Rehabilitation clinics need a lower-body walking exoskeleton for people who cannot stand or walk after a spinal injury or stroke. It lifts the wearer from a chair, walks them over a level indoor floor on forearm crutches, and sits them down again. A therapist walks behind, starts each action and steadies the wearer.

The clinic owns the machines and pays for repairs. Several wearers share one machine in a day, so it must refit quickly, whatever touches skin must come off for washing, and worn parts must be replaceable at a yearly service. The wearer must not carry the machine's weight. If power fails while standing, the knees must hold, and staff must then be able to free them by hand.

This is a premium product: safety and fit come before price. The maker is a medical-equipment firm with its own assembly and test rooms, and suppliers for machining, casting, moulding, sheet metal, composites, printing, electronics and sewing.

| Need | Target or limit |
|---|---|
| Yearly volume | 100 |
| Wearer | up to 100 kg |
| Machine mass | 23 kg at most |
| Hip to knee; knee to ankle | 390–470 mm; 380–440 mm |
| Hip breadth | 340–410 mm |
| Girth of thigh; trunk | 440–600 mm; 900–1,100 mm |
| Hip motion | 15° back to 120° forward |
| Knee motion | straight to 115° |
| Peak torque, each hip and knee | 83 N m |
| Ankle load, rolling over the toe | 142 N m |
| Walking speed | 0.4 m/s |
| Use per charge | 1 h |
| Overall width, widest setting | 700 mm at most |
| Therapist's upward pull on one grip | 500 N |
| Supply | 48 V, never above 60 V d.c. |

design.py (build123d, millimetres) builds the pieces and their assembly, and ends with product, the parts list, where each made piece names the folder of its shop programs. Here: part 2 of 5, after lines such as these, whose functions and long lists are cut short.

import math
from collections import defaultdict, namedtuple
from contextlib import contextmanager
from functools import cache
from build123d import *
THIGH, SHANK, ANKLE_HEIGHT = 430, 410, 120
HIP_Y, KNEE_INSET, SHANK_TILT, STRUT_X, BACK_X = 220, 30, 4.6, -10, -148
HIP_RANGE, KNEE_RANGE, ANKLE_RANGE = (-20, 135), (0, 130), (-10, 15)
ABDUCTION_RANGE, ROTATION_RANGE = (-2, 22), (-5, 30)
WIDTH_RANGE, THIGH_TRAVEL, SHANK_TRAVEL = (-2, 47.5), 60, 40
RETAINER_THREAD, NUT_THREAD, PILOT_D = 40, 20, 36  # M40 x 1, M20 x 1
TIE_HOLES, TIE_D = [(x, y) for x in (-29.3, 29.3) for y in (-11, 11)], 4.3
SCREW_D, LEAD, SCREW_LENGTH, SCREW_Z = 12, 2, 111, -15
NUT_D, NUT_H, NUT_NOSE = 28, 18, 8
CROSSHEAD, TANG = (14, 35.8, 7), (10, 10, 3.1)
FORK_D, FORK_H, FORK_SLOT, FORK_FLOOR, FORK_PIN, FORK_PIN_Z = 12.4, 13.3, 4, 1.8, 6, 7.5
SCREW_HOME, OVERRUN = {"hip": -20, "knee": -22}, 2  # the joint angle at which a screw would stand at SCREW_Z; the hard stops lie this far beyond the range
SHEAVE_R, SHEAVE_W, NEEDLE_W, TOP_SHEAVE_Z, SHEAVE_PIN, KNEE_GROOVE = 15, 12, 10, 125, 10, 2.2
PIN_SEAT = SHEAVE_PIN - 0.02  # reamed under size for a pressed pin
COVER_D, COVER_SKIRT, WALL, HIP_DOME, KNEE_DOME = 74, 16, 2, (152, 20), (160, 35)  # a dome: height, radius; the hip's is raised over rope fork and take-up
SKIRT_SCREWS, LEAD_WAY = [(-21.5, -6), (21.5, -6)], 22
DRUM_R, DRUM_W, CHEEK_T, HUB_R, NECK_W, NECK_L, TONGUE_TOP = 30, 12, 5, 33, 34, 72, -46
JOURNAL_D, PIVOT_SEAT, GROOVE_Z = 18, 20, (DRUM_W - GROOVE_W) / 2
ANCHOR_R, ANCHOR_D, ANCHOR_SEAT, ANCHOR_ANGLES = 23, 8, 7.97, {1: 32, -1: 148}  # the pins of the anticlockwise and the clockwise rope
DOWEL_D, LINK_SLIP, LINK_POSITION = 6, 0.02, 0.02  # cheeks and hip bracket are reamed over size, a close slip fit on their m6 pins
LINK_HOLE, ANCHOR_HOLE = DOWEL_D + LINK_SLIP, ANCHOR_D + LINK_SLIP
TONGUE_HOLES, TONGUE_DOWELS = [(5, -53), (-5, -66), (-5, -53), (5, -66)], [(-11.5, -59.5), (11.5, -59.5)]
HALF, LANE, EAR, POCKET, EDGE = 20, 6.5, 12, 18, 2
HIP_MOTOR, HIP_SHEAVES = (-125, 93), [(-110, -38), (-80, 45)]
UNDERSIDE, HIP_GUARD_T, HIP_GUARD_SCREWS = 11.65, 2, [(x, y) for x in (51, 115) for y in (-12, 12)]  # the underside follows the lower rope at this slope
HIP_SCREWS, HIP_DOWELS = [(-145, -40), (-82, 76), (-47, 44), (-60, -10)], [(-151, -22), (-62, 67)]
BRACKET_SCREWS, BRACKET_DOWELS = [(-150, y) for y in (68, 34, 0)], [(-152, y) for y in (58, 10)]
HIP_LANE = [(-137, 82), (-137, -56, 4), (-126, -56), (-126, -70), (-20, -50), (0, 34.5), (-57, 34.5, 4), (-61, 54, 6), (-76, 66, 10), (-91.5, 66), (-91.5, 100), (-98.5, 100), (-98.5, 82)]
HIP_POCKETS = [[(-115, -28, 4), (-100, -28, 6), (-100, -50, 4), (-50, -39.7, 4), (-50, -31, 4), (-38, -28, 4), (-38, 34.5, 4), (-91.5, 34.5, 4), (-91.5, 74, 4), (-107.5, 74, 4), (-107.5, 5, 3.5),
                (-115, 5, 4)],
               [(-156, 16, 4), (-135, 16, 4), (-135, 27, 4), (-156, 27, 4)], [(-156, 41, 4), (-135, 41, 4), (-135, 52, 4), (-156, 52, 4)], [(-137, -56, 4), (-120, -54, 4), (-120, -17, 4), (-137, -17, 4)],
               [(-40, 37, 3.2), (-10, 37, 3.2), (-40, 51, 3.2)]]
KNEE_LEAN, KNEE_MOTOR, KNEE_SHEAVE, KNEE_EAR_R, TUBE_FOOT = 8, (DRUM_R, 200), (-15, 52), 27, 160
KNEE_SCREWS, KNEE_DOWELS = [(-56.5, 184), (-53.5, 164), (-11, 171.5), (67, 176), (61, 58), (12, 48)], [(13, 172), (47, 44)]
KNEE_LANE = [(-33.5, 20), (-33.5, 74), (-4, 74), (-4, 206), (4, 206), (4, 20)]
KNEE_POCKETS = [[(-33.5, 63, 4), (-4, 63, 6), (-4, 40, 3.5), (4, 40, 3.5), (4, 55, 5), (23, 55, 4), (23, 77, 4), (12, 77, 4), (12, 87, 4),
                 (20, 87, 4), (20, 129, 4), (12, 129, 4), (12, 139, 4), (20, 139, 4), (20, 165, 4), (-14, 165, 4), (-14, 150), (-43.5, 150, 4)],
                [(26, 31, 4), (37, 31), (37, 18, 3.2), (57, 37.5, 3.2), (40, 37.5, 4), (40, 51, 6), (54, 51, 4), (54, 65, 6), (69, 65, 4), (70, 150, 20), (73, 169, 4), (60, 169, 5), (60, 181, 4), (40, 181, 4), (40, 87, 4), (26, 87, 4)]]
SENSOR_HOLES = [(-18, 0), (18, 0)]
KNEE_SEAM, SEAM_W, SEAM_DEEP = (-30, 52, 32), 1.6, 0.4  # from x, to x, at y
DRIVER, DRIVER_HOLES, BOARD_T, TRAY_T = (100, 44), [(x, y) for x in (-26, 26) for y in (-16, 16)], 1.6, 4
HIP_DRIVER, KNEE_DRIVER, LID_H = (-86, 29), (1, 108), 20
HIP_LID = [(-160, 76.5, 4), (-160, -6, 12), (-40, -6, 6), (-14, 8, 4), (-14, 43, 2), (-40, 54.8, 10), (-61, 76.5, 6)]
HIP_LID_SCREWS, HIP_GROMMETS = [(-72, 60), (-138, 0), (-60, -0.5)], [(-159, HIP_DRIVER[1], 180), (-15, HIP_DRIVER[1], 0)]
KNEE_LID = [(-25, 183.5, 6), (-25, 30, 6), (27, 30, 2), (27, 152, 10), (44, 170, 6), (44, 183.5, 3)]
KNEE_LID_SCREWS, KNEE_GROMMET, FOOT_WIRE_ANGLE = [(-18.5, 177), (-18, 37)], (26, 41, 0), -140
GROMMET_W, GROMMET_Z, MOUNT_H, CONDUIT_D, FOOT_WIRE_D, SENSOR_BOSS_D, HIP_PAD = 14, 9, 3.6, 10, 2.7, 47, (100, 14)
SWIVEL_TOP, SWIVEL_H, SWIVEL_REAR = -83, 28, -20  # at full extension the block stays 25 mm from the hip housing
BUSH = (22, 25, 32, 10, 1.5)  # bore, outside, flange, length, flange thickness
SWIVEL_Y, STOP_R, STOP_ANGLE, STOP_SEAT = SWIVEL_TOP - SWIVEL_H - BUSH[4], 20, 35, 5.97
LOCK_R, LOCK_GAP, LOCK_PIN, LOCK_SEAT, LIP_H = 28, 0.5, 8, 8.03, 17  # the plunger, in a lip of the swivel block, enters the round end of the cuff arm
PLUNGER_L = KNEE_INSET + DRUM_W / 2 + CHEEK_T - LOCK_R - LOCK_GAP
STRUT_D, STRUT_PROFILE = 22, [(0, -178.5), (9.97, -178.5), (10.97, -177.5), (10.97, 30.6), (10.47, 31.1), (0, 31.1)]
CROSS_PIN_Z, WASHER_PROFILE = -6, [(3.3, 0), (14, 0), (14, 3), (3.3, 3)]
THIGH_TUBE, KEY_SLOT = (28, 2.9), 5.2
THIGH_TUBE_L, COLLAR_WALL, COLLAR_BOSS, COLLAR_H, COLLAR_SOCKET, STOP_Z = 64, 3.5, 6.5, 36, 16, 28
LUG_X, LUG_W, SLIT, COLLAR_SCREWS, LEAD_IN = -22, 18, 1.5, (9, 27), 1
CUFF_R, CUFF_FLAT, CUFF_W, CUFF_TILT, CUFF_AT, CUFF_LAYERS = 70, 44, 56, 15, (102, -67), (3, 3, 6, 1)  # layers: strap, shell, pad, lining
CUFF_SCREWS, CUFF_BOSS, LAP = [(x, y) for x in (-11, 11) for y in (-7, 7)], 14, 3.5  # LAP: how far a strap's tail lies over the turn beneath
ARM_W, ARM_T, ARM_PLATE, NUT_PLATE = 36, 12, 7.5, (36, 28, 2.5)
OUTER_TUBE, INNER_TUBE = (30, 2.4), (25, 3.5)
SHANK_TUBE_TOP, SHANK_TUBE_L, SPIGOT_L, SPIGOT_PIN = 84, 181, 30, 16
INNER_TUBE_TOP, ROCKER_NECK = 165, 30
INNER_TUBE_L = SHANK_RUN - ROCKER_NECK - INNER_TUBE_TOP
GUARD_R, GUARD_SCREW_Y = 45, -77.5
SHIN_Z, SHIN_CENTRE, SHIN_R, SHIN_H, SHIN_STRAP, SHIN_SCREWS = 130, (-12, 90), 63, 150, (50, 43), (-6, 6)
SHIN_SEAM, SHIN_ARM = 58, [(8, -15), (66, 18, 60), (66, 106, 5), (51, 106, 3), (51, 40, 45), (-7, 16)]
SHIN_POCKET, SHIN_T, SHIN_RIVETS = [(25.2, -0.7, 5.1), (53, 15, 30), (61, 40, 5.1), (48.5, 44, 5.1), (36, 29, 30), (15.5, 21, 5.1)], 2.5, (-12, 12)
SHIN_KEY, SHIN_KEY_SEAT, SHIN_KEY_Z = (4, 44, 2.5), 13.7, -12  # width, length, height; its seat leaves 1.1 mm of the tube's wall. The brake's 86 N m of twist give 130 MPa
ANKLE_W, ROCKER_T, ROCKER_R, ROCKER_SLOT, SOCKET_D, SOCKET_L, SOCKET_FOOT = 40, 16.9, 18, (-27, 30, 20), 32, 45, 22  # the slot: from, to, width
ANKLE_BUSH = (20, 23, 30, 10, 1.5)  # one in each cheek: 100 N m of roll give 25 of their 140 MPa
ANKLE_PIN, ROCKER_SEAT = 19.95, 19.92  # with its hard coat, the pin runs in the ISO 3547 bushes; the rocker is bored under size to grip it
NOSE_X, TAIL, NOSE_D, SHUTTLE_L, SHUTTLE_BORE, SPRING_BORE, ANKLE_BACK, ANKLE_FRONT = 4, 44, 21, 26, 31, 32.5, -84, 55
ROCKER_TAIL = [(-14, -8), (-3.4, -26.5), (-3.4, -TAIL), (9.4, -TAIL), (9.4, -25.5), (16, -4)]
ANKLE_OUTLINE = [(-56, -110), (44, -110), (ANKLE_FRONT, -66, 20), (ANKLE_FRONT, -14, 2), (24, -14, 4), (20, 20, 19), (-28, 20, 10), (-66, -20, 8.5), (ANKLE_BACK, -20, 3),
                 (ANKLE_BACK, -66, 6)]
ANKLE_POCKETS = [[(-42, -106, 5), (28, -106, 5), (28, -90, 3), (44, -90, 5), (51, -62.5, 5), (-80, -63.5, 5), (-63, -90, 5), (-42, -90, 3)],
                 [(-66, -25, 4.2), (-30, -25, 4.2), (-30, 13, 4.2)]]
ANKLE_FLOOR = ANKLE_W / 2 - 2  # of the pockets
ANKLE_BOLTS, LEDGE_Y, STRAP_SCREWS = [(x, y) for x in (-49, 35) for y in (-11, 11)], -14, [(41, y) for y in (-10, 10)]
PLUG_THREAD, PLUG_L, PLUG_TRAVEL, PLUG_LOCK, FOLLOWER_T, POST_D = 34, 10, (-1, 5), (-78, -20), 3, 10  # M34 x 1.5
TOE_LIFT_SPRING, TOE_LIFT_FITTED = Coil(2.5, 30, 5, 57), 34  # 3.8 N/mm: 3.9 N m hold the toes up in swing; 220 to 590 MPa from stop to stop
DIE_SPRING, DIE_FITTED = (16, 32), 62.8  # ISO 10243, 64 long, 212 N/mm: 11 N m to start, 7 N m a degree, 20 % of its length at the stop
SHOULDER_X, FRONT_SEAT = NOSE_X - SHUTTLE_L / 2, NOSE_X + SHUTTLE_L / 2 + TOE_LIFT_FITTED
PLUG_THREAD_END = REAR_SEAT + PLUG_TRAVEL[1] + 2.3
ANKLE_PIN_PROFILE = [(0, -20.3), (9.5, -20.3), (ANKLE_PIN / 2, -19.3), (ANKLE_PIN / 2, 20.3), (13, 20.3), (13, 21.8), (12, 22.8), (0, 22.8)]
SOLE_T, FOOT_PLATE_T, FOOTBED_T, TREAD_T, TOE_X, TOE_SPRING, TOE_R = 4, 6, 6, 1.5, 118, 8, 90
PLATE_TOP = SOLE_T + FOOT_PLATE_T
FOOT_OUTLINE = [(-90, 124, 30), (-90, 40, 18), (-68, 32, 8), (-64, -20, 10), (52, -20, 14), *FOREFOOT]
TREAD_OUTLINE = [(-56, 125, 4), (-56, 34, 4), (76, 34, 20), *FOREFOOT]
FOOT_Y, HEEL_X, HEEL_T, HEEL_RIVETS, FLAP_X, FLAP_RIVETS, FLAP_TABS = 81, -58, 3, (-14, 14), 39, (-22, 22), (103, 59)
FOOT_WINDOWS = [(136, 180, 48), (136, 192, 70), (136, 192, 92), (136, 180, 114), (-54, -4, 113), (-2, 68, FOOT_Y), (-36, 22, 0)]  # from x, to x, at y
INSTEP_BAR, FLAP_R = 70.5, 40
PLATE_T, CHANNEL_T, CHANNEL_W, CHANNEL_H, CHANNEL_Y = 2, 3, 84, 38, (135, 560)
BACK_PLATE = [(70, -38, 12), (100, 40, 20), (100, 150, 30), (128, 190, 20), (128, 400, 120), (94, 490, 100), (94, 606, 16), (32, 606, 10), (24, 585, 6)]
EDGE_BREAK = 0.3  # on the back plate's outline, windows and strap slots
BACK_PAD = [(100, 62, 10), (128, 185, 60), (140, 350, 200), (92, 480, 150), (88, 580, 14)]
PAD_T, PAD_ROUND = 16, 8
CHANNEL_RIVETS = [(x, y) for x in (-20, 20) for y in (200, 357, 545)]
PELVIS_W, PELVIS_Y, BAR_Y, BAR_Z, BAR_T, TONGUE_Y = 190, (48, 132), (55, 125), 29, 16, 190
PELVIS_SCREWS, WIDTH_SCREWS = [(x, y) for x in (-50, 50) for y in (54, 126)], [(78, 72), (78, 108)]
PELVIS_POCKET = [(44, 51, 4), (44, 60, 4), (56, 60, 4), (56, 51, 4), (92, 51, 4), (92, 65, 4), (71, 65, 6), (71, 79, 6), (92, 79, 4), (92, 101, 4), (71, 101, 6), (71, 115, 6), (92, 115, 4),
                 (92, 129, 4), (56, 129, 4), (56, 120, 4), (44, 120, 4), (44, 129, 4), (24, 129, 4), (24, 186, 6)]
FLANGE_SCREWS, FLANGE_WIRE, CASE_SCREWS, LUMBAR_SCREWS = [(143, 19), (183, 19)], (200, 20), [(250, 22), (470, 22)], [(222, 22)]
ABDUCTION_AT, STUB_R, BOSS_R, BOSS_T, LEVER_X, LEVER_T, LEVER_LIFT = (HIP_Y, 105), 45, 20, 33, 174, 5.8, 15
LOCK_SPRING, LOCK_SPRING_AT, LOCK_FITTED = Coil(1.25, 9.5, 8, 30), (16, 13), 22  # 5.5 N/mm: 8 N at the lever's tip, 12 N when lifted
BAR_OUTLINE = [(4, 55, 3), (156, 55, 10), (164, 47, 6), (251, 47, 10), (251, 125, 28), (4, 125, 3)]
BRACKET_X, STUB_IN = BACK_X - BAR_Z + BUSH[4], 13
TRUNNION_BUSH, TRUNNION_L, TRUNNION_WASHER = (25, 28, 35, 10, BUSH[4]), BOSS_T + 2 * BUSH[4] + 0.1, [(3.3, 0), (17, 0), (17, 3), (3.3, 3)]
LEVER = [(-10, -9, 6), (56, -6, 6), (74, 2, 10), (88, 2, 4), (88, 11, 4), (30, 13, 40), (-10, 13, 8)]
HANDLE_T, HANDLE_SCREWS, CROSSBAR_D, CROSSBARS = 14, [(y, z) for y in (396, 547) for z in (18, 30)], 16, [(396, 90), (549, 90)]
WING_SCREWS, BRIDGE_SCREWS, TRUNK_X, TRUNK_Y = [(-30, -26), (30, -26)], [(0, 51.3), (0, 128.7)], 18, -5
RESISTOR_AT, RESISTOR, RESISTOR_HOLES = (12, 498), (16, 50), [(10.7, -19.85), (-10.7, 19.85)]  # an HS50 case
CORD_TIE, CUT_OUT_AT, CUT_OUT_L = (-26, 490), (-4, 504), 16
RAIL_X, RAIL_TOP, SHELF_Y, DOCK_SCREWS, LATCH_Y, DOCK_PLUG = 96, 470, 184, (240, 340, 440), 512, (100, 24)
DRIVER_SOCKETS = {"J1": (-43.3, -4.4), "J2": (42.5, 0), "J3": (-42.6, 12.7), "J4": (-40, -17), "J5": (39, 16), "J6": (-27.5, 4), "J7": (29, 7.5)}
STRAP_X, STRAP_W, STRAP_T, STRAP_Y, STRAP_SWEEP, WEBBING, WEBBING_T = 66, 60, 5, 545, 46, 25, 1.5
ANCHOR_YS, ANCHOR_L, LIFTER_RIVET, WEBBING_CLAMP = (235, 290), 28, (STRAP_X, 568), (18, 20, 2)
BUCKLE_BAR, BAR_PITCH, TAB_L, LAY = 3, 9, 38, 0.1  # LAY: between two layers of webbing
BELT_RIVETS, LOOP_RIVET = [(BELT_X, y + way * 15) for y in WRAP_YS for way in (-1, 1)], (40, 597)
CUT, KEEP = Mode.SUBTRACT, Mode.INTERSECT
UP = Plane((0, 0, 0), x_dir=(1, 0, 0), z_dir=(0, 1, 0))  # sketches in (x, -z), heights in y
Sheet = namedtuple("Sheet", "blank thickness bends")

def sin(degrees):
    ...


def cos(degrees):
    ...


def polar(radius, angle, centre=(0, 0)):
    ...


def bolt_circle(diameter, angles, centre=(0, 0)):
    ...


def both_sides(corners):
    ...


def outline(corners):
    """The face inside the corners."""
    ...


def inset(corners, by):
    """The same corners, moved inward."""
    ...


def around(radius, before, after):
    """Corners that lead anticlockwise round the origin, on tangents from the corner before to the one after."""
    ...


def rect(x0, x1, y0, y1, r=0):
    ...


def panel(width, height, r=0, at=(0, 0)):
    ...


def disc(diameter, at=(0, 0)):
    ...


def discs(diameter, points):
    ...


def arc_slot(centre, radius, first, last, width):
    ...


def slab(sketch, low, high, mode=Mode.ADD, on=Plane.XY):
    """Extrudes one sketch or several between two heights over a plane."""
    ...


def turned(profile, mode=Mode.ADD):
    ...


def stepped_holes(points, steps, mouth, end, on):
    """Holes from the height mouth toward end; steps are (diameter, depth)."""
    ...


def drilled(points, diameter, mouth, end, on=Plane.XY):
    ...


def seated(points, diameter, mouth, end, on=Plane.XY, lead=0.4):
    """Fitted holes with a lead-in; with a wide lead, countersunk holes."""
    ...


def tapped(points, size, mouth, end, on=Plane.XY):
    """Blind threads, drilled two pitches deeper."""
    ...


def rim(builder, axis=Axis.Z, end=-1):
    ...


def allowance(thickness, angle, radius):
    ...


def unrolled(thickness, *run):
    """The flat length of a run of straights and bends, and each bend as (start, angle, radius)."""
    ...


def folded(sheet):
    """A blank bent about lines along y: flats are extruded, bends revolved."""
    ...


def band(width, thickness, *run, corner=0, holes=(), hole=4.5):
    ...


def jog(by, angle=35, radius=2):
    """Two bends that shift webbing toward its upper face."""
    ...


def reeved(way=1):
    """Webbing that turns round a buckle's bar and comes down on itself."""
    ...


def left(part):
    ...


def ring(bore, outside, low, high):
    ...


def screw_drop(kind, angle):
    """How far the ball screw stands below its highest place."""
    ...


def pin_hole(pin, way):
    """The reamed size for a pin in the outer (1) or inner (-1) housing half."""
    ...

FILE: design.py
def housing_features(way, motor, sheaves, screws, dowels, kind, limits):
    """What hip and knee housings share. way is 1 for the outer half, -1 for the inner."""
    x, top = motor
    low, guide = top + SCREW_Z - screw_drop(kind, limits[1] + OVERRUN), (x - CROSSHEAD[0] / 2, x + CROSSHEAD[0] / 2)
    slab(rect(x - PILOT_D / 2, x + PILOT_D / 2, top - NUT_H + 2, top + 6, 3.5), 0, way * POCKET, CUT)
    slab(rect(*guide, low - CROSSHEAD[2], top, 3.1), 0, way * POCKET, CUT)  # its foot stops the crosshead at full flexion
    slab(rect(*guide, low - CROSSHEAD[2] - FORK_H - 2, top, 3.1), 0, way * LANE, CUT)
    seated([(0, 0)], PIVOT_SEAT, way * EAR, way * HALF)
    seated(sheaves, pin_hole(SHEAVE_PIN, way), way * LANE, way * 13)
    seated(dowels, pin_hole(DOWEL_D, way), 0, way * 9)
    if way > 0:
        stepped_holes(screws, [(9.5, 0), (9.5, 5.5), (5.5, 5.5), (5.5, HALF)], HALF, 0, Plane.XY)
    else:
        for at in screws:
            tapped([at], 5, 0, -17 if at in BRACKET_SCREWS else -12)
    tapped([(x + u, top + v) for u, v in SKIRT_SCREWS], 3, way * HALF, way * (HALF - 5.5))
    tapped([(x + u, v) for u, v in TIE_HOLES if v * way < 0], 4, top, top - 9.5, UP)


def driver_holes(centre, angle):
    return [(centre[0] + x * cos(angle) - y * sin(angle), centre[1] + x * sin(angle) + y * cos(angle)) for x, y in DRIVER_HOLES]


HIP_UNDERSIDE = Plane((*polar(HUB_R, UNDERSIDE - 90), 0), x_dir=(*polar(1, UNDERSIDE + 180), 0), z_dir=(*polar(1, UNDERSIDE - 90), 0))


def hip_half(way):
    top, end = HIP_MOTOR[1], HIP_RANGE[0] - OVERRUN
    far, near = (polar(down, end - 90, polar(NECK_W / 2, end + 180)) for down in (80, 36))  # the link's neck stops on this face, behind the guard
    heel = -160 * math.tan(math.radians(UNDERSIDE)) - HUB_R / cos(UNDERSIDE)  # neck and underside never close to less than 56 degrees
    with BuildPart() as p:
        slab(outline([(-160, top + 5), *around(HUB_R, (-160, heel, 26), (-40, 55, 20)), (-78, top, 4), (-78, top + 5)]), 0, way * HALF)
        chamfer(rim(p, end=-(way > 0)), EDGE)
        slab(rect(-170, 0, top, top + 10), 0, way * HALF, CUT)
        slab(outline(HIP_LANE) - disc(13, HIP_SCREWS[3]), 0, way * LANE, CUT)
        slab(outline([far, near, (-34.5, -10, 20), (-34.5, 34.5, 30), (2, 34.5), (2, 60), (50, 60), (50, -70)]), 0, way * EAR, CUT)  # room for the thigh link
        slab([outline(pocket) - rect(-66.5, -53.5, -16.5, 18, 6.5) for pocket in HIP_POCKETS], 0, way * POCKET, CUT)
        slab(rect(-170, -130, -10, 79.5, 3.5), 0, way * LANE, CUT)  # takes the bracket's tongue
        slab(arc_slot((0, 0), 25.5, -70, 70, 8), 0, way * 17, CUT)
        tapped([(x, y) for x, y in HIP_GUARD_SCREWS if y * way < 0], 3, 0, -7, HIP_UNDERSIDE)
        seated(BRACKET_DOWELS, pin_hole(DOWEL_D, way), way * LANE, way * 15)
        housing_features(way, HIP_MOTOR, HIP_SHEAVES, BRACKET_SCREWS + HIP_SCREWS, HIP_DOWELS, "hip", HIP_RANGE)
        if way < 0:
            tapped(driver_holes(HIP_DRIVER, 0) + HIP_LID_SCREWS, 3, -HALF, 5.5 - HALF)
            tapped(SENSOR_HOLES, 2.5, -HALF, 5 - HALF)
    return p.part


@cache
def make_right_hip_outer_half():
    return hip_half(1)


@cache
def make_right_hip_inner_half():
    return hip_half(-1)


def make_left_hip_outer_half():
    return left(make_right_hip_outer_half())


def make_left_hip_inner_half():
    return left(make_right_hip_inner_half())


def flat_hip_guard():
    """Closes the housing from below, its tongue between the link's cheeks; it comes off to inspect the ropes"""
    tongue = DRUM_W / 2 - 0.5
    side = [(0, tongue, 2), (44.5, tongue, 0.5), (44.5, 17, 1), (138, 17, 4)]
    return Sheet(outline([*side, *((x, -y, r) for x, y, r in reversed(side))]) - discs(3.2, HIP_GUARD_SCREWS), HIP_GUARD_T, [])


def make_hip_guard():
    return folded(flat_hip_guard())


def knee_half(way):
    """Drawn with y along the ball screw, which leans forward of the thigh."""
    top, thigh = KNEE_MOTOR[1], Rot(0, 0, KNEE_LEAN)
    front = [(72, 46, 16), (73, 146, 30), (77, 158, 30), (77, top + 5), (-66, top + 5), (-60, 154, 10), (-47, 138, 10)]
    with BuildPart() as p:
        slab(outline([*around(KNEE_EAR_R, (-38, 46, 40), (42, 18, 20)), *front]), 0, way * HALF)
        chamfer(rim(p, end=-(way > 0)), EDGE)
        slab(rect(-80, 90, top, top + 10), 0, way * HALF, CUT)
        slab([outline(KNEE_LANE), rect(DRUM_R - 4, DRUM_R + 4, 0, 110)], 0, way * LANE, CUT)
        slab(outline([(-60, 60), (-22, 35, 4), (18, 35, 20), (33, 15, 4), (60, 15), (60, -40), (-60, -40)]), 0, way * EAR, CUT)  # room for the shank link
        slab([outline(pocket) - discs(7, driver_holes(KNEE_DRIVER, -90)[::2]) for pocket in KNEE_POCKETS], 0, way * POCKET, CUT)
        slab(discs(8, driver_holes(KNEE_DRIVER, -90)[::2]), 0, way * EAR, CUT)
        slab(thigh * rect(STRUT_X - 11.5, STRUT_X + 11.5, 140, TUBE_FOOT + 6, 4), 0, way * EAR, CUT)  # the strut passes at its shortest
        straight = ANCHOR_ANGLES[-1] + KNEE_LEAN
        slab(arc_slot((0, 0), ANCHOR_R, straight - KNEE_RANGE[1] - OVERRUN, straight + OVERRUN - 0.5, ANCHOR_D + 0.4), 0, way * 16.5, CUT)  # the long anchor pin stops in it, rope or no rope
        housing_features(way, KNEE_MOTOR, [KNEE_SHEAVE], KNEE_SCREWS, KNEE_DOWELS, "knee", KNEE_RANGE)
        drilled([(STRUT_X, 0)], THIGH_TUBE[0], TUBE_FOOT, top + 20, Plane(thigh * UP.location))
        slab(thigh * rect(-90, STRUT_X, 110, top + 20), 0, way * 0.3, CUT)  # a gap behind the tube, so that the screws squeeze it
        if way > 0:
            tapped(driver_holes(KNEE_DRIVER, -90) + KNEE_LID_SCREWS, 3, HALF, HALF - 5.5)
            tapped(SENSOR_HOLES, 2.5, HALF, HALF - 5)
        else:
            drilled([KNEE_SHEAVE], PIVOT_SEAT, -HALF, 1 - HALF)  # seats a second cap
            slab(rect(*KNEE_SEAM[:2], KNEE_SEAM[2], KNEE_SEAM[2] + SEAM_W, 0.76), -HALF, SEAM_DEEP - HALF, CUT)
    return p.part


@cache
def make_right_knee_outer_half():
    return knee_half(1)


@cache
def make_right_knee_inner_half():
    return knee_half(-1)


def make_left_knee_outer_half():
    return left(make_right_knee_outer_half())


def make_left_knee_inner_half():
    return left(make_right_knee_inner_half())


def bare_board(size, holes, hole=3.2):
    with BuildPart() as p:
        slab(panel(*size, 2), 0, BOARD_T)
        drilled(holes, hole, 0, BOARD_T)
    return p.part


def make_driver_board():
    with BuildPart() as p:
        add(bare_board(DRIVER, DRIVER_HOLES))
        drilled([(x + math.copysign(1.7, x), y + v) for x, y in (DRIVER_SOCKETS["J1"], DRIVER_SOCKETS["J2"]) for v in (-2.35, 2.35)], 3, 0, BOARD_T)  # pegs of the Micro-Fit sockets
    return p.part


def make_driver_tray():
    with BuildPart() as p:
        slab(panel(60, DRIVER[1], 3) - panel(42, 32, 1), 0, TRAY_T)
        drilled(DRIVER_HOLES, 3.4, 0, TRAY_T)
    return p.part


def flat_thermal_pad():
    return Sheet(panel(41, 31, 1), TRAY_T + 0.5, [])  # the board squeezes it by a ninth


def make_thermal_pad():
    return folded(flat_thermal_pad())


def driver_lid(corners, way, boss_h, screws, grommets, motor, duct):
    """A cover over driver and joint sensor, standing on z = 0; duct is the way of the sensor's lead."""
    with BuildPart() as p:
        slab(outline(corners), 0, way * LID_H)
        chamfer(rim(p, end=-(way > 0)), 1.9)
        slab(disc(SENSOR_BOSS_D), 0, way * boss_h)
        slab(outline(inset(duct, -WALL)), 0, way * 8)
        slab(outline(inset(corners, WALL)), 0, way * (LID_H - WALL), CUT)
        slab([disc(SENSOR_BOSS_D - 2 * WALL), outline(duct)], 0, way * 6, CUT)
        slab(discs(9.5, screws), 0, way * (LID_H - 1))
        stepped_holes(screws, [(6.5, 0), (6.5, LID_H - 3.5), (3.4, LID_H - 3.5), (3.4, LID_H)], way * LID_H, 0, Plane.XY)
        slab([Pos(x, y) * Rot(0, 0, angle) * panel(WALL + 0.2, GROMMET_W) for x, y, angle in grommets], 0, way * (LID_H - 4), CUT)
        slab(panel(LEAD_WAY, 2 * WALL + 1, 0, (motor[0], corners[0][1])), 0, way * 11, CUT)  # the motor's leads come in under its skirt
    return p.part


@cache
def make_right_hip_lid():
    return driver_lid(HIP_LID, -1, LID_H, HIP_LID_SCREWS, HIP_GROMMETS, HIP_MOTOR, [(-30, 3), (-14, 5), (-17, 13), (-30, 11)])


@cache
def make_right_knee_lid():
    with BuildPart() as p:
        add(driver_lid(KNEE_LID, 1, 8, KNEE_LID_SCREWS, [KNEE_GROMMET], KNEE_MOTOR, [(-12, 12), (0, 12), (0, 33), (-12, 33)]))
        slab([rect(x - 3, x + 3, 48, 168, 2.9) for x in (-13, 1, 15)], LID_H, LID_H + 1.5)  # ribs
        slab(Rot(0, 0, FOOT_WIRE_ANGLE) * rect(18, 26, -FOOT_WIRE_D / 2, FOOT_WIRE_D / 2), 0, FOOT_WIRE_D, CUT)  # grips the foot cable
    return p.part


def make_left_hip_lid():
    return left(make_right_hip_lid())


def make_left_knee_lid():
    return left(make_right_knee_lid())


def cushion(sketch, height, radius):
    with BuildPart() as p:
        slab(sketch, 0, height)
        fillet(rim(p), radius)
    return p.part


def make_hip_pad():
    return cushion(disc(HIP_PAD[0] - 2), HIP_PAD[1] - 1, PAD_ROUND)


def flat_hip_pad_piping():
    return Sheet(disc(HIP_PAD[0] + 6) - disc(HIP_PAD[0]), 3, [])


def make_hip_pad_piping():
    return folded(flat_hip_pad_piping())


def make_hip_pad_cover():
    with BuildPart() as p:
        add(cushion(disc(HIP_PAD[0]), HIP_PAD[1], PAD_ROUND + 1))
        add(make_hip_pad(), mode=CUT)
    return p.part


# Swivel and thigh

@cache
def make_right_swivel_block():
    foot, axis, face, x = SWIVEL_TOP - SWIVEL_H, (STRUT_X, KNEE_INSET), DRUM_W / 2 + CHEEK_T, NECK_W / 2
    body = outline([(SWIVEL_REAR, -face, 2), (x, -face), (x, 14, 10), (6, 48, 15), (-28, 48, 17), (-28, 24, 12), (SWIVEL_REAR, 14, 10)])
    with BuildPart() as p:
        slab(body, foot, SWIVEL_TOP, on=UP)
        slab(body & rect(SWIVEL_REAR, STRUT_X + 12, -face, PLUNGER_L - face), foot - LIP_H, foot, on=UP)
        slab(rect(-x, x, SWIVEL_TOP, -NECK_L), -face, face)
        slab(outline([(x, -NECK_L), (x, TONGUE_TOP), (-3, TONGUE_TOP), (-x, -55.5), (-x, -NECK_L)]), -DRUM_W / 2, DRUM_W / 2)  # its corner clears the hip guard
        seated([axis], BUSH[1], foot, SWIVEL_TOP, UP)
        slab(arc_slot(axis, STOP_R, *(STOP_ANGLE - 90 - limit for limit in ROTATION_RANGE[::-1]), 6.2), foot, foot + 6, CUT, UP)  # limits the rotation
        drilled(TONGUE_HOLES, 5, -DRUM_W / 2, DRUM_W / 2)
        seated(TONGUE_DOWELS, 6, DRUM_W / 2, -DRUM_W / 2)
        drilled([(STRUT_X, SWIVEL_Y + CROSS_PIN_Z)], 12, face, face - PLUNGER_L)
    return p.part


def make_left_swivel_block():
    return left(make_right_swivel_block())


THIGH_STOP_Z = TUBE_FOOT + THIGH_TUBE_L - (COLLAR_H - STOP_Z) - THIGH - SWIVEL_Y


def key_slot(middle, travel):
    """The stop screw runs in it: it keys the slide and ends its travel."""
    return panel(KEY_SLOT, 2 * travel + KEY_SLOT, KEY_SLOT / 2, (0, middle))


def make_thigh_strut():
    """One diameter throughout; its only cross hole lies sideways, where walking doesn't stretch it."""
    top = STRUT_PROFILE[-1][1]
    with BuildPart() as p:
        turned(STRUT_PROFILE)
        tapped([(0, 0)], 6, top, top - 11)
        drilled([(0, CROSS_PIN_Z)], 5, -12, 12, Plane.XZ)
        slab(key_slot(THIGH_STOP_Z, THIGH_TRAVEL), 8, 12, CUT, Plane.YZ)
    return p.part


def make_end_washer(profile=WASHER_PROFILE):
    with BuildPart() as p:
        turned(profile)
    return p.part


CUFF = Pos(CUFF_AT[0], 0, CUFF_AT[1]) * Rot(0, CUFF_TILT, 0)  # in the cuff arm: z is the cuff's axis, x inward


def make_cuff_arm():
    def on_plate(depth, height):
        spot = (CUFF * Pos(-CUFF_R - depth, 0, height)).position
        return spot.X, spot.Z

    def level(depth, z):
        return on_plate(depth, (z - on_plate(depth, 0)[1]) / cos(CUFF_TILT))

    boss = [on_plate(ARM_PLATE, -CUFF_BOSS), on_plate(-CUFF_LAYERS[0], -CUFF_BOSS), on_plate(-CUFF_LAYERS[0], CUFF_BOSS - 1), (*on_plate(0, CUFF_BOSS + 2), 4.1)]  # reaches the shell through the strap
    with BuildPart() as p:
        slab(outline([(-LOCK_R - 1, 0), (-LOCK_R - 1, -ARM_T), (*level(ARM_PLATE, -ARM_T), 6), *boss, (*level(0, 0), 5)]), -ARM_W / 2, ARM_W / 2, on=Plane.XZ)
        slab(rect(-2 * LOCK_R, 0, -ARM_W, ARM_W) - disc(2 * LOCK_R), -ARM_T, 0, CUT)
        seated([(0, 0)], STRUT_D, 0, -ARM_T)
        seated(bolt_circle(2 * STOP_R, (180 - STOP_ANGLE, 180 + STOP_ANGLE)), STOP_SEAT, 0, -ARM_T)  # the stop pin takes the forward one
        stepped_holes([(0, CROSS_PIN_Z)], [(LOCK_SEAT, 0), (LOCK_SEAT, 9), (5, 9.9), (5, LOCK_R + 17)], -LOCK_R, 0, Plane.YZ)
        drilled(CUFF_SCREWS, 5.5, -CUFF_R - ARM_PLATE, CUFF_LAYERS[0] - CUFF_R, Plane(CUFF * Plane.YZ.location))
    return p.part


def cuff_layer(layer):
    """Thickness and inner radius; the outermost is layer 0."""
    return CUFF_LAYERS[layer], CUFF_R - sum(CUFF_LAYERS[:layer + 1])


def flat_thigh_strap():
    """Faced with hook and loop, it laps itself by 305 mm and closes on thighs of 420 to 640 mm."""
    t, r = cuff_layer(0)
    blank, _, bends = band(CUFF_W, t, 12, (120, r + LAP), CUFF_FLAT, (180, r + LAP / 2), CUFF_FLAT, (180, r), CUFF_FLAT, (75, r - CUFF_LAYERS[1]), 12, corner=10)
    return Sheet(blank - panel(ARM_W - 0.1, 2 * CUFF_BOSS + 8, 0, (bends[2][0] - CUFF_FLAT / 2, 0)), t, bends)


def flat_thigh_shell():
    """A soft stiffener in the strap, which carries the hip's force; 15 N spread its horns round the largest thigh."""
    t, r = cuff_layer(1)
    behind = (80, r + LAP / 2)
    centre = 8 + allowance(t, *behind) + CUFF_FLAT / 2
    return band(CUFF_W - 6, t, 8, behind, CUFF_FLAT, (85, r), 8, corner=7, holes=[(centre + x, y) for x, y in CUFF_SCREWS], hole=5.5)


def flat_cuff_nut_plate():
    """Clamps the thigh shell on the cuff arm, under the pad"""
    return Sheet(panel(*NUT_PLATE[:2], 6), NUT_PLATE[2], [])


def make_cuff_nut_plate():
    with BuildPart() as p:
        add(folded(flat_cuff_nut_plate()))
        drilled(CUFF_SCREWS, 5, 0, NUT_PLATE[2])
    return p.part


def cuff_ring(layer):
    """It laps inside itself, and still goes all round a thigh of 640 mm."""
    (t, r), lap = cuff_layer(layer), sum(CUFF_LAYERS[2:]) + 0.5
    return band(CUFF_W + 4, t, CUFF_FLAT, (180, r), CUFF_FLAT, (90, r), 2, (90, r - lap - 2), CUFF_FLAT + lap + 2, (180, r - lap), 6)


def flat_thigh_pad():
    return cuff_ring(2)


def flat_thigh_lining():
    return cuff_ring(3)


def make_thigh_lining():
    return folded(flat_thigh_lining())


def make_thigh_strap():
    return folded(flat_thigh_strap())


def make_thigh_shell():
    return folded(flat_thigh_shell())


def make_thigh_pad():
    return folded(flat_thigh_pad())


def tube(size, length):
    slab(disc(size[0]) - disc(size[0] - 2 * size[1]), 0, length)


def make_thigh_tube():
    with BuildPart() as p:
        tube(THIGH_TUBE, THIGH_TUBE_L)
        drilled([(0, THIGH_TUBE_L - COLLAR_H + STOP_Z)], 5.2, 0, 15, Plane.YZ)
    return p.part


def clamp_lugs(heights, low, high):
    """Slits a hub toward -x, with a screw across the slit at each height."""
    slab(rect(LUG_X - 8, 0, -SLIT / 2, SLIT / 2), low, high, CUT)
    drilled([(LUG_X, z) for z in heights], 5.5, 0, LUG_W / 2, Plane.XZ)
    drilled([(LUG_X, z) for z in heights], 5, 0, -LUG_W / 2, Plane.XZ)


def make_clamp_collar(outer=THIGH_TUBE[0], inner=STRUT_D):
    hub = outer / 2 + COLLAR_WALL
    with BuildPart() as p:
        slab([disc(2 * hub), rect(LUG_X - 6, 0, -LUG_W / 2, LUG_W / 2, 1.5), rect(0, outer / 2 + COLLAR_BOSS, -6, 6, 1)], 0, COLLAR_H)
        fillet([e for e in p.edges().filter_by(Axis.Z) if abs(math.hypot(e.center().X, e.center().Y) - hub) < 0.01], 4.1)
        seated([(0, 0)], inner + 0.03, 0, COLLAR_H, lead=LEAD_IN)
        seated([(0, 0)], outer + 0.03, COLLAR_H, COLLAR_H - COLLAR_SOCKET)
        drilled([(0, STOP_Z)], 5, 0, outer, Plane.YZ)
        clamp_lugs(COLLAR_SCREWS, 0, COLLAR_H)
    return p.part


def make_shank_collar():
    return make_clamp_collar(OUTER_TUBE[0], INNER_TUBE[0])


# Shank

ALONG_SHANK = Plane(Rot(SHANK_TILT, 0, 0) * UP.location)
SIDEWAYS = Rot(0, 0, -90)  # the inner tube's slot and pin lie where walking doesn't stretch it


def make_shank_block():
    with BuildPart() as p:
        slab(panel(NECK_W, 32, 5.5, (0, 4.5)), -SHANK_TUBE_TOP - 4, -NECK_L, on=UP)
        slab(panel(60, 60), -SHANK_TUBE_TOP - 10, -SHANK_TUBE_TOP, CUT, ALONG_SHANK)
        slab(rect(-NECK_W / 2, NECK_W / 2, -NECK_L, TONGUE_TOP), -DRUM_W / 2, DRUM_W / 2)
        slab(disc(OUTER_TUBE[0] - 2 * OUTER_TUBE[1] - 0.1), -SHANK_TUBE_TOP - SPIGOT_L, -SHANK_TUBE_TOP, on=ALONG_SHANK)
        chamfer(rim(p, Axis.Y, 0), LEAD_IN)
        drilled([(0, 0)], 18, -SHANK_TUBE_TOP - SPIGOT_L, -SHANK_TUBE_TOP - 8, ALONG_SHANK)
        drilled(TONGUE_HOLES, 5, -DRUM_W / 2, DRUM_W / 2)
        seated(TONGUE_DOWELS, 6, DRUM_W / 2, -DRUM_W / 2)
        drilled([(0, -SHANK_TUBE_TOP - SPIGOT_PIN)], 6, -15, 15, Plane(ALONG_SHANK.location * Plane.YZ.location))
        for way in (-1, 1):
            tapped([(GUARD_SCREW_Y, 0)], 4, way * NECK_W / 2, way * (NECK_W / 2 - 10), Plane.YZ)
    return p.part


def make_knee_guard():
    """Closes the drum's groove in front of the knee."""
    x, half = NECK_W / 2, DRUM_W / 2 + CHEEK_T
    with BuildPart() as p:
        slab(outline([(x, -83), (x + 4, -83), (x + 4, -54, 10), (GUARD_R, -38, 26), (GUARD_R, -10, 6), (35, 4), (x, 4)]), -half, half)
        slab(outline([(x - 1, -40), (x + 6, -27), (x - 1, -20)]), -half, half, CUT)
        drilled([(0, 0)], 2 * HUB_R + 0.6, -half, half)
        drilled([(GUARD_SCREW_Y, 0)], 4.5, x, x + 4, Plane.YZ)
    return p.part


def make_shank_outer_tube():
    with BuildPart() as p:
        tube(OUTER_TUBE, SHANK_TUBE_L)
        drilled([(0, COLLAR_H - STOP_Z)], 5.2, 0, 16, Plane.XZ)
        drilled([(0, SHANK_TUBE_L - SPIGOT_PIN)], 6, -16, 16, Plane.YZ)
        wide, long = (size - 0.03 for size in SHIN_KEY[:2])  # milled under size to grip the key
        slab(panel(wide, long, wide / 2, (0, SHANK_TUBE_TOP + SHANK_TUBE_L - SHIN_Z + SHIN_KEY_Z)), SHIN_KEY_SEAT, 16, CUT, Plane.XZ)
    return p.part


SHANK_STOP_Z = INNER_TUBE_TOP + INNER_TUBE_L - SHANK_TUBE_TOP - SHANK_TUBE_L + COLLAR_H - STOP_Z


def make_shank_inner_tube():
    with BuildPart() as p:
        tube(INNER_TUBE, INNER_TUBE_L)
        slab(key_slot(SHANK_STOP_Z, SHANK_TRAVEL), 6, 15, CUT, Plane.YZ)
        drilled([(0, SOCKET_L / 2)], 5, -15, 15, Plane.YZ)
    return p.part


@cache
def make_right_shin_bracket():
    hub = OUTER_TUBE[0] / 2 + COLLAR_WALL
    with BuildPart() as p:
        slab([disc(2 * hub), rect(LUG_X - 7, 0, -LUG_W / 2, LUG_W / 2, 2.5), outline([*SHIN_ARM, (0, 0)])], -36, 12)
        fillet([e for e in p.edges().filter_by(Axis.Z) if e.center().X < 0 and abs(math.hypot(e.center().X, e.center().Y) - hub) < 0.01], 5.1)
        fillet(rim(p), 1)  # leaves a wall behind the keyway
        slab(disc(300) - rect(-40, 24, -30, hub + 0.2, 23), -36, -12, CUT)
        slab(panel(2 * SEAM_DEEP, SEAM_W, 0, (SHIN_ARM[2][0], SHIN_SEAM)), -12, 12, CUT)
        slab(outline(SHIN_POCKET), -12, 9, CUT)
        seated([(0, 0)], OUTER_TUBE[0] + 0.03, -36, 12)
        slab(panel(SHIN_KEY[0] + 0.03, 60, 0, (0, SHIN_KEY_Z)), 0, SHIN_KEY_SEAT + SHIN_KEY[2] + 0.05, CUT, Plane.XZ)  # broached right through, it slides over the key
        drilled([(SHIN_CENTRE[1], z) for z in SHIN_SCREWS], 5, 40, 70, Plane.YZ)
        clamp_lugs((-24, 0), -36, 12)
    return p.part


def make_left_shin_bracket():
    return left(make_right_shin_bracket())


def make_shin_key():
    """Keeps the shin bracket from turning on its tube; it lies sideways, where walking doesn't stretch the tube."""
    with BuildPart() as p:
        slab(panel(*SHIN_KEY[:2], SHIN_KEY[0] / 2), 0, SHIN_KEY[2])
    return p.part

def flat_shin_plate():
    length, bends = unrolled(SHIN_T, 16, *[(68, SHIN_R - 7 - SHIN_T), 16] * 2)
    rivets = [(8, way * SHIN_STRAP[1] + y) for way in (-1, 1) for y in SHIN_RIVETS]
    return Sheet(rect(0, length, -SHIN_H / 2, SHIN_H / 2, 15) - discs(5.5, [(length / 2, y) for y in SHIN_SCREWS]) - discs(4.2, rivets), SHIN_T, bends)


def shin_layer(thickness, radius):
    return band(SHIN_H + 12, thickness, 20, (68, radius), 16, (68, radius), 20, corner=18)


def flat_shin_pad():
    return shin_layer(8, SHIN_R - 15 - SHIN_T)


def flat_shin_lining():
    return shin_layer(1, SHIN_R - 16 - SHIN_T)


def flat_shin_strap():
    """From its tail, which hooks on anywhere across the front, round the calf to the end that is riveted on the plate under clamps."""
    r, calf, step = SHIN_R - 7, 50, LAP / sin(68)
    behind = 2 * (8 + (r - calf) * sin(68) + 16 * cos(68))
    round_calf = ((22, calf), 14, (90, calf), behind, (90, calf), 14, (22, calf))
    blank, t, bends = band(SHIN_STRAP[0], 3, 16, (35, r + LAP), 16 - step * cos(68), (68, r), 16 + step, *round_calf, 16, (68, r), 16, corner=15)
    return Sheet(blank - discs(4.2, [(bends[-1][0] - 8, y) for y in SHIN_RIVETS]), t, bends)


def make_shin_lining():
    return folded(flat_shin_lining())


def make_shin_plate():
    return folded(flat_shin_plate())


def make_shin_pad():
    return folded(flat_shin_pad())


def make_shin_strap():
    return folded(flat_shin_strap())


# Ankle and foot

@cache
def make_right_ankle_rocker():
    half, top = SOCKET_D / 2 + 0.5, ROCKER_NECK + SOCKET_L
    with BuildPart() as p:
        nose = disc(NOSE_D, (NOSE_X, -TAIL)) & rect(-NOSE_D, NOSE_D, -TAIL - 4, 0)
        slab([disc(2 * ROCKER_R), rect(-half, half, 0, ROCKER_NECK), outline(ROCKER_TAIL), nose], -ROCKER_T / 2, ROCKER_T / 2)
        fillet(p.edges().filter_by(Axis.Z).filter_by_position(Axis.Y, 1 - TAIL, -1) + p.edges().filter_by(Axis.Z).filter_by_position(Axis.Y, 1, ROCKER_R), 4.1)
        slab(panel(60, 60), SOCKET_FOOT, top, CUT, ALONG_SHANK)
        slab(disc(SOCKET_D), SOCKET_FOOT, top, on=ALONG_SHANK)
        for way in (-1, 1):
            slab(rect(-20, 20, 0, SOCKET_FOOT + 3), way * ROCKER_T / 2, way * 20, CUT)
        seated([(0, 0)], INNER_TUBE[0] + 0.1, top, ROCKER_NECK, ALONG_SHANK, LEAD_IN)
        seated([(0, 0)], ROCKER_SEAT, ROCKER_T / 2, -ROCKER_T / 2)
        drilled([(0, top - SOCKET_L / 2)], 5, -half, half, Plane(ALONG_SHANK.location * Plane.XZ.location))
    return p.part


def make_left_ankle_rocker():
    return left(make_right_ankle_rocker())


def make_ankle_boot():
    socket, neck = SOCKET_D / 2 + 0.2, INNER_TUBE[0] / 2 + 0.1
    with BuildPart() as p:
        turned([(socket, -2), (19, -2), (19, 7, 6), (17.6, SOCKET_L + 1.5, 3), (14.2, SOCKET_L + 5), (neck, SOCKET_L + 5), (neck, SOCKET_L), (socket, SOCKET_L)])
    return p.part


@cache
def make_right_ankle_block():
    half, (rear, front, slot) = ANKLE_W / 2, ROCKER_SLOT
    thread_l, shoulder = PLUG_THREAD_END - ANKLE_BACK, SHOULDER_X - ANKLE_BACK
    with BuildPart() as p:
        slab(outline(ANKLE_OUTLINE), -half, half)
        chamfer(rim(p), 1.5)
        slab([outline(pocket) for pocket in ANKLE_POCKETS], -half, ANKLE_FLOOR, CUT)
        slab(rect(rear, front, -slot / 2, slot / 2, 8.4), 10 - TAIL, 30, CUT, UP)
        bores = [(PLUG_THREAD, 0), (PLUG_THREAD, thread_l), (SPRING_BORE, thread_l), (SPRING_BORE, shoulder), (SHUTTLE_BORE, shoulder), (SHUTTLE_BORE, FRONT_SEAT - ANKLE_BACK)]
        stepped_holes([(-TAIL, 0)], bores, ANKLE_BACK, FRONT_SEAT, Plane.YZ)
        seated([(0, 0)], ANKLE_BUSH[1], half, -half)
        tapped(ANKLE_BOLTS, 6, PLATE_TOP - ANKLE_HEIGHT, PLATE_TOP - ANKLE_HEIGHT + 16, UP)
        tapped(STRAP_SCREWS, 4, LEDGE_Y, LEDGE_Y - 10, UP)
        drilled([(PLUG_LOCK[0], 0)], 5, PLUG_LOCK[1], -TAIL, UP)
    return p.part


def make_left_ankle_block():
    return left(make_right_ankle_block())


def make_ankle_pin():
    """Pressed in the rocker, it turns in both cheeks."""
    with BuildPart() as p:
        turned(ANKLE_PIN_PROFILE)
        tapped([(0, 0)], 6, ANKLE_PIN_PROFILE[0][1], -8)
    return p.part


def plain_profile(diameter, low, high, edge):
    r = diameter / 2
    return [(0, low), (r - edge, low), (r, low + edge), (r, high - edge), (r - edge, high), (0, high)]


def nose_at(bend):
    """The middle of the rocker's nose in the ankle block, with the toes raised by this angle."""
    return NOSE_X * cos(bend) - TAIL * sin(bend), -NOSE_X * sin(bend) - TAIL * cos(bend)


def shuttle_shift(bend):
    return nose_at(bend)[0] - NOSE_X


def posted_profile(diameter, low, high, post):
    """A piston with a post inside its spring; the post ends the ankle's travel."""
    r = POST_D / 2
    return [*plain_profile(diameter, low, high, 0.2)[:-1], (r, high), (r, high + post - 1), (r - 1, high + post), (0, high + post)]


SHUTTLE_PROFILE = posted_profile(SHUTTLE_BORE - 0.1, -SHUTTLE_L / 2, SHUTTLE_L / 2, TOE_LIFT_FITTED - shuttle_shift(ANKLE_RANGE[0]))
FOLLOWER_PROFILE = posted_profile(SPRING_BORE - 0.2, 0, FOLLOWER_T, DIE_FITTED + shuttle_shift(ANKLE_RANGE[1]))
PLUG_PROFILE = plain_profile(PLUG_THREAD, -PLUG_L, 0, 1)
CROSSBAR_PROFILE = plain_profile(CROSSBAR_D, -CHANNEL_W / 2, CHANNEL_W / 2, 0.5)


def make_spring_shuttle():
    """The rocker's nose keys it in its window, whose corners are relieved."""
    wide, long, relief = ROCKER_T + 0.4, NOSE_D + 0.1, 5.2
    corners = discs(relief, [(u * wide / 2, v * (long - relief) / 2) for u in (-1, 1) for v in (-1, 1)])
    with BuildPart() as p:
        turned(SHUTTLE_PROFILE)
        slab([panel(wide, long), *corners], -SHUTTLE_BORE, SHUTTLE_BORE, CUT, Plane.YZ)
    return p.part


def make_spring_follower():
    """It rests on the bore's shoulder while the foot is level, so that the die spring acts only as the shank leans forward."""
    with BuildPart() as p:
        turned(FOLLOWER_PROFILE)
    return p.part


def make_spring_adjuster():
    """Sets the preload from 2 to 58 N m, and is locked by a set screw. The follower's post stops on it, so no setting overworks the spring."""
    with BuildPart() as p:
        turned(PLUG_PROFILE)
        drilled([(-10, 0), (10, 0)], 4.2, -PLUG_L, -4)  # for a pin spanner
    return p.part


def coil_spring(coil, length):
    return ring(coil.outer - 2 * coil.wire, coil.outer, 0, length)


def make_ankle_spring(bend=0):
    return coil_spring(TOE_LIFT_SPRING, TOE_LIFT_FITTED - shuttle_shift(bend))


def make_die_spring(bend=0):
    return ring(*DIE_SPRING, 0, DIE_FITTED + shuttle_shift(bend))


def toe_bend(top):
    return [(TOE_X, TOE_SPRING, TOE_R - top)]


def flap_holes():
    return [(FLAP_X + x, tab + way * 8) for x in FLAP_RIVETS for tab, way in zip(FLAP_TABS, (1, -1))]


def heel_holes():
    return [(HEEL_X - 8, FOOT_Y + y) for y in HEEL_RIVETS]


def flat_right_sole():
    return Sheet(outline(inset(FOOT_OUTLINE, -1.5)) - discs(8, flap_holes() + heel_holes()), SOLE_T, toe_bend(SOLE_T))


def flat_right_foot_plate():
    holes = [rect(x0, x1, y - 8, y + 8, 7) for x0, x1, y in FOOT_WINDOWS]
    return Sheet(outline(FOOT_OUTLINE) - holes, FOOT_PLATE_T, toe_bend(PLATE_TOP))


def under_shoe():
    return outline(TREAD_OUTLINE) - [panel(77, 50, 2, (FLAP_X, tab + way * 24.5)) for tab, way in zip(FLAP_TABS, (1, -1))]


def flat_right_footbed():
    """Lifts the tread 2 mm above the highest rivet, so that the shoe bears only on it and the film beneath"""
    return Sheet(under_shoe(), FOOTBED_T, toe_bend(PLATE_TOP + FOOTBED_T))


def flat_right_tread():
    dimples = discs(7, [(x, FOOT_Y + y) for x in (140, 166) for y in (-22, 22)])
    return Sheet(under_shoe() - dimples, TREAD_T, toe_bend(PLATE_TOP + FOOTBED_T + TREAD_T))


def make_right_footbed():
    return folded(flat_right_footbed())


def make_left_footbed():
    return left(make_right_footbed())


def make_right_sole():
    return folded(flat_right_sole())


def make_right_foot_plate():
    with BuildPart() as p:
        add(folded(flat_right_foot_plate()))
        drilled(flap_holes() + heel_holes(), 4.2, 0, FOOT_PLATE_T)
        seated(ANKLE_BOLTS, 6.6, 0, FOOT_PLATE_T, lead=3.42)
    return p.part


def make_right_tread():
    return folded(flat_right_tread())


def make_left_sole():
    return left(make_right_sole())


def make_left_foot_plate():
    return left(make_right_foot_plate())


def make_left_tread():
    return left(make_right_tread())


def make_foot_sensor():
    """A film with a zone under the heel and one under the ball"""
    with BuildPart() as p:
        slab([disc(40, (-28, FOOT_Y)), disc(40, (95, FOOT_Y)), rect(-28, 95, FOOT_Y - 5, FOOT_Y + 5), rect(-18, -6, 23, FOOT_Y)], -0.1, 0.1)
    return p.part


def flat_heel_stop():
    length, bends = unrolled(HEEL_T, 24, (90, 4), 70)
    keyhole = outline([(length - 44, -9, 4), (length - 16, -9, 6), (length - 8, -1.5), (length + 1, -1.5), (length + 1, 1.5), (length - 8, 1.5), (length - 16, 9, 6), (length - 44, 9, 4)])
    return Sheet(outline([(0, -29, 3), (length, -29, 26), (length, 29, 26), (0, 29, 3)]) - [keyhole, *discs(4.2, [(8, y) for y in HEEL_RIVETS])], HEEL_T, bends)


def flat_inner_flap():
    rise = ANKLE_HEIGHT + LEDGE_Y - PLATE_TOP - 8 - FLAP_R
    return band(76, 2, 22, (90, 4), rise, (90, FLAP_R), 30, corner=12, holes=[(8, y) for y in FLAP_RIVETS], hole=4.2)


def flat_outer_flap():
    return band(76, 2, 22, (90, 4), 42, (40, 40), 14, corner=12, holes=[(8, y) for y in FLAP_RIVETS], hole=4.2)


def flat_instep_strap():
    """From its clamps on the ankle block through the ladder lock and back over them: it lets out 65 mm and draws in 35."""
    run = INSTEP_BAR + ANKLE_W / 2
    return band(WEBBING, WEBBING_T, run, *reeved(), 20, *jog(-4.4), 56, corner=4, holes=[(ANKLE_W / 2 + y, 0) for _, y in STRAP_SCREWS], hole=4.2)


def flat_instep_tab():
    """Sewn double on the inner flap's curve, it holds the ladder lock."""
    flat, r = FLAP_TABS[0] + 26 - FLAP_R - INSTEP_BAR - BAR_PITCH, FLAP_R + 2
    return band(WEBBING, WEBBING_T, 5, (-45, r), flat, *reeved(), 2, (45, r + WEBBING_T + LAY), 2)


def make_instep_tab():
    return folded(flat_instep_tab())


def make_heel_stop():
    return folded(flat_heel_stop())


def make_inner_flap():
    return folded(flat_inner_flap())


def make_outer_flap():
    return folded(flat_outer_flap())


def make_instep_strap():
    return folded(flat_instep_strap())


# Pelvis

def make_pelvis_block():
    half, tongue = PELVIS_W / 2, CHANNEL_W / 2 - CHANNEL_T - 0.1
    with BuildPart() as p:
        slab(rect(-half, half, *PELVIS_Y, 5), 0, BAR_Z + 10)
        slab(outline(both_sides([(tongue + 8, PELVIS_Y[1] - 1), (tongue + 8, PELVIS_Y[1]), (tongue, PELVIS_Y[1], 3.1), (tongue, TONGUE_Y, 4)])), 7, BAR_Z)
        slab(rect(-half - 1, half + 1, BAR_Y[0] - 0.05, BAR_Y[1] + 0.05), BAR_Z, BAR_Z + 10, CUT)  # guides both bars
        slab([outline(both_sides(PELVIS_POCKET))], 0, BAR_Z - 3, CUT)
        drilled(both_sides(WIDTH_SCREWS), 8, 0, BAR_Z)
        tapped(PELVIS_SCREWS, 6, 0, 12)
        tapped(BRIDGE_SCREWS, 3, BAR_Z + 10, BAR_Z + 2)
        for way in (-1, 1):
            tapped(FLANGE_SCREWS, 6, way * tongue, way * (tongue - 10.5), Plane.YZ)
    return p.part


@cache
def make_right_pelvis_bar():
    """Its front face lies on z = 0."""
    slots = [rect(x - WIDTH_RANGE[1] - 4.1, x - WIDTH_RANGE[0] + 4.1, y - 4.25, y + 4.25, 4.1) for x, y in WIDTH_SCREWS]
    guide, seat = LEVER_X + LOCK_SPRING_AT[0], ABDUCTION_AT[1] - STUB_R + LOCK_SPRING_AT[1] + LOCK_FITTED
    pocket = [(166, 70, 8), (199, 70, 4.5), (199, seat, 4.1), (guide - 7, seat), (guide - 7, 115, 6), (166, 115, 8)]
    (_, low), (_, high) = boss = bolt_circle(2 * BOSS_R - 2, (-90, 90), ABDUCTION_AT)
    lug = [(guide - 7, seat), (199, seat, 4.1), (199, low, 3), *boss, (199, high, 12), (199, seat + 6, 4.1), (guide - 7, seat + 6, 2)]
    with BuildPart() as p:
        slab(outline(BAR_OUTLINE), 0, BAR_T)
        slab(disc(2 * BOSS_R - 2, ABDUCTION_AT), BAR_T, BOSS_T)
        slab(outline(lug), BAR_T, BAR_T + 9)  # seats the lock's spring
        slab([*slots, arc_slot(ABDUCTION_AT, STUB_R, ABDUCTION_RANGE[0] - 90, ABDUCTION_RANGE[1] - 90, 10.2)], 0, BAR_T, CUT)
        slab([rect(90, 160, 65, 115, 8), outline(pocket), rect(8, 23, 59, 121, 5), rect(27, 86, 82, 98, 6), rect(202, 246, 74, 84, 4.5)], 3, BAR_T, CUT)
        seated([ABDUCTION_AT], TRUNNION_BUSH[1], BOSS_T, 0)
        drilled([(guide, -BAR_T - LEVER_T / 2)], 5, seat - 1, seat + 7, UP)
        drilled([(LEVER_X, ABDUCTION_AT[1] - STUB_R)], 6, 0, BAR_T)
    return p.part


def make_left_pelvis_bar():
    return left(make_right_pelvis_bar())


def make_hip_bracket():
    """In one piece with the trunnion that carries the leg."""
    rear, pivot, tongue = BRACKET_X, ABDUCTION_AT[1], LANE + 0.02  # the halves close on the tongue first
    with BuildPart() as p:
        slab(rect(-14, pivot + HALF, -HALF, HALF, 12), rear, -160, on=Plane.YZ)
        slab(disc(TRUNNION_BUSH[0] - 0.06, (pivot, 0)), rear - TRUNNION_L, rear, on=Plane.YZ)
        fillet(p.faces().filter_by(Plane.YZ).sort_by(Axis.X)[1].inner_wires()[0].edges(), 1)
        chamfer(rim(p, Axis.X, 0), LEAD_IN)
        slab(outline([(-162, -6), (-141.5, -6), (-141.5, 74), (-160, 74, 5.2), (-160, 80), (-162, 80)]), -tongue, tongue)
        drilled(BRACKET_SCREWS, 5.5, -tongue, tongue)
        seated(BRACKET_DOWELS, LINK_HOLE, tongue, -tongue)
        slab(rect(-8, 46, -14, 14, 8.5), rear, rear + 9, CUT, Plane.YZ)
        tapped([(pivot, 0)], 6, rear - TRUNNION_L, rear - TRUNNION_L + 12, Plane.YZ)
        seated([(pivot - STUB_R, 0)], PIN_SEAT, rear, rear + 14, Plane.YZ)
    return p.part


def make_cable_bridge():
    """Carries the trunk cables over the sliding bars"""
    lip, over = BAR_Z + 10, BAR_Z + BAR_T + 1
    with BuildPart() as p:
        slab(outline([(PELVIS_Y[0], lip), (PELVIS_Y[1], lip), (PELVIS_Y[1], over + WALL, 0.7), (PELVIS_Y[0], over + WALL, 0.7)]), -34, 34, on=Plane.YZ)
        slab(rect(BAR_Y[0] - 0.4, BAR_Y[1] + 0.4, lip, over), -34, 34, CUT, Plane.YZ)
        drilled(BRIDGE_SCREWS, 3.2, lip, over + WALL)
    return p.part


def make_lock_lever():
    """The hip bracket's stub lifts it by its ramp, and its spring drops the notch over the stub"""
    x, y = LOCK_SPRING_AT
    nib = [(x + 1.2, y, 1.3), (x + 1.2, y + 5, 1.1), (x - 1.2, y + 5, 1.1), (x - 1.2, y, 1.3)]
    with BuildPart() as p:
        slab(outline([*LEVER[:-1], *nib, LEVER[-1]]) - arc_slot((0, 0), ABDUCTION_AT[0] - LEVER_X, -20, 0, 10.05), -LEVER_T / 2, LEVER_T / 2)
        drilled([(0, 0)], 8, -LEVER_T / 2, LEVER_T / 2)
    return p.part


def make_lock_spring():
    return coil_spring(LOCK_SPRING, LOCK_FITTED)


# Back unit

def anchors():
    """Where the tabs lie that tie the back pad's cover to the plate: each square to the cover's rim, x outward."""
    for y in ANCHOR_YS:
        (x0, y0, _), (x1, y1, _) = next(pair for pair in zip(BACK_PAD, BACK_PAD[1:]) if pair[1][1] > y)
        slope = (x1 - x0) / (y1 - y0)
        yield Pos(x0 + slope * (y - y0), y) * Rot(0, 0, -math.degrees(math.atan(slope))) * Pos(-1 - ANCHOR_L, 0)


def anchor_rivets():
    return [tuple((tab * Pos(9, 0)).position)[:2] for tab in anchors()]


def flat_back_plate():
    holes = discs(4.2, CHANNEL_RIVETS + both_sides([*anchor_rivets(), *BELT_RIVETS, LIFTER_RIVET, LOOP_RIVET])) + discs(6.6, PELVIS_SCREWS) + discs(3.4, both_sides([(RAIL_X, y) for y in DOCK_SCREWS]) + WING_SCREWS)
    windows = [panel(30, 6, 2, (x, 594)) for x in (-STRAP_X, STRAP_X)] + [panel(120, 50, 10, (0, 90)), panel(56, 120, 10, (0, 280)), panel(56, 150, 10, (0, 450))]
    windows += [panel(130, 50, 10, (0, 12))] + [panel(24, high, 8, (x, y)) for x in (-58, 58) for y, high in ((290, 130), (460, 180))]
    return Sheet(outline(both_sides(BACK_PLATE)) - (holes + windows), PLATE_T, [])


def make_back_plate():
    with BuildPart() as p:
        add(folded(flat_back_plate()))
        rims = [wire for face in p.faces().filter_by(Plane.XY) for wire in face.wires() if len(wire.edges()) > 1]
        chamfer([edge for wire in rims for edge in wire.edges()], EDGE_BREAK)
    return p.part


def resistor_holes():
    return [(RESISTOR_AT[0] + x, RESISTOR_AT[1] + y) for x, y in RESISTOR_HOLES]


def make_brake_resistor():
    """The spine channel is its heat sink"""
    with BuildPart() as p:
        slab(panel(*RESISTOR), 0, RESISTOR[0])
        chamfer(rim(p).filter_by(Axis.Y), 3)
        slab([panel(8, 10, 0, at) for at in RESISTOR_HOLES], 0, 2)
        drilled(RESISTOR_HOLES, 3.2, 0, 2)
        drilled(RESISTOR_HOLES, 6.4, 2, RESISTOR[0])
    return p.part


def make_thermal_cut_out():
    """A TO-220 case beside the brake resistor"""
    with BuildPart() as p:
        slab(rect(-5, 5, -CUT_OUT_L, 3), 0, 1.3)
        slab(rect(-5, 5, -CUT_OUT_L, -3.6), 1.3, 4.5)
        drilled([(0, 0)], 3.6, 0, 1.3)
    return p.part
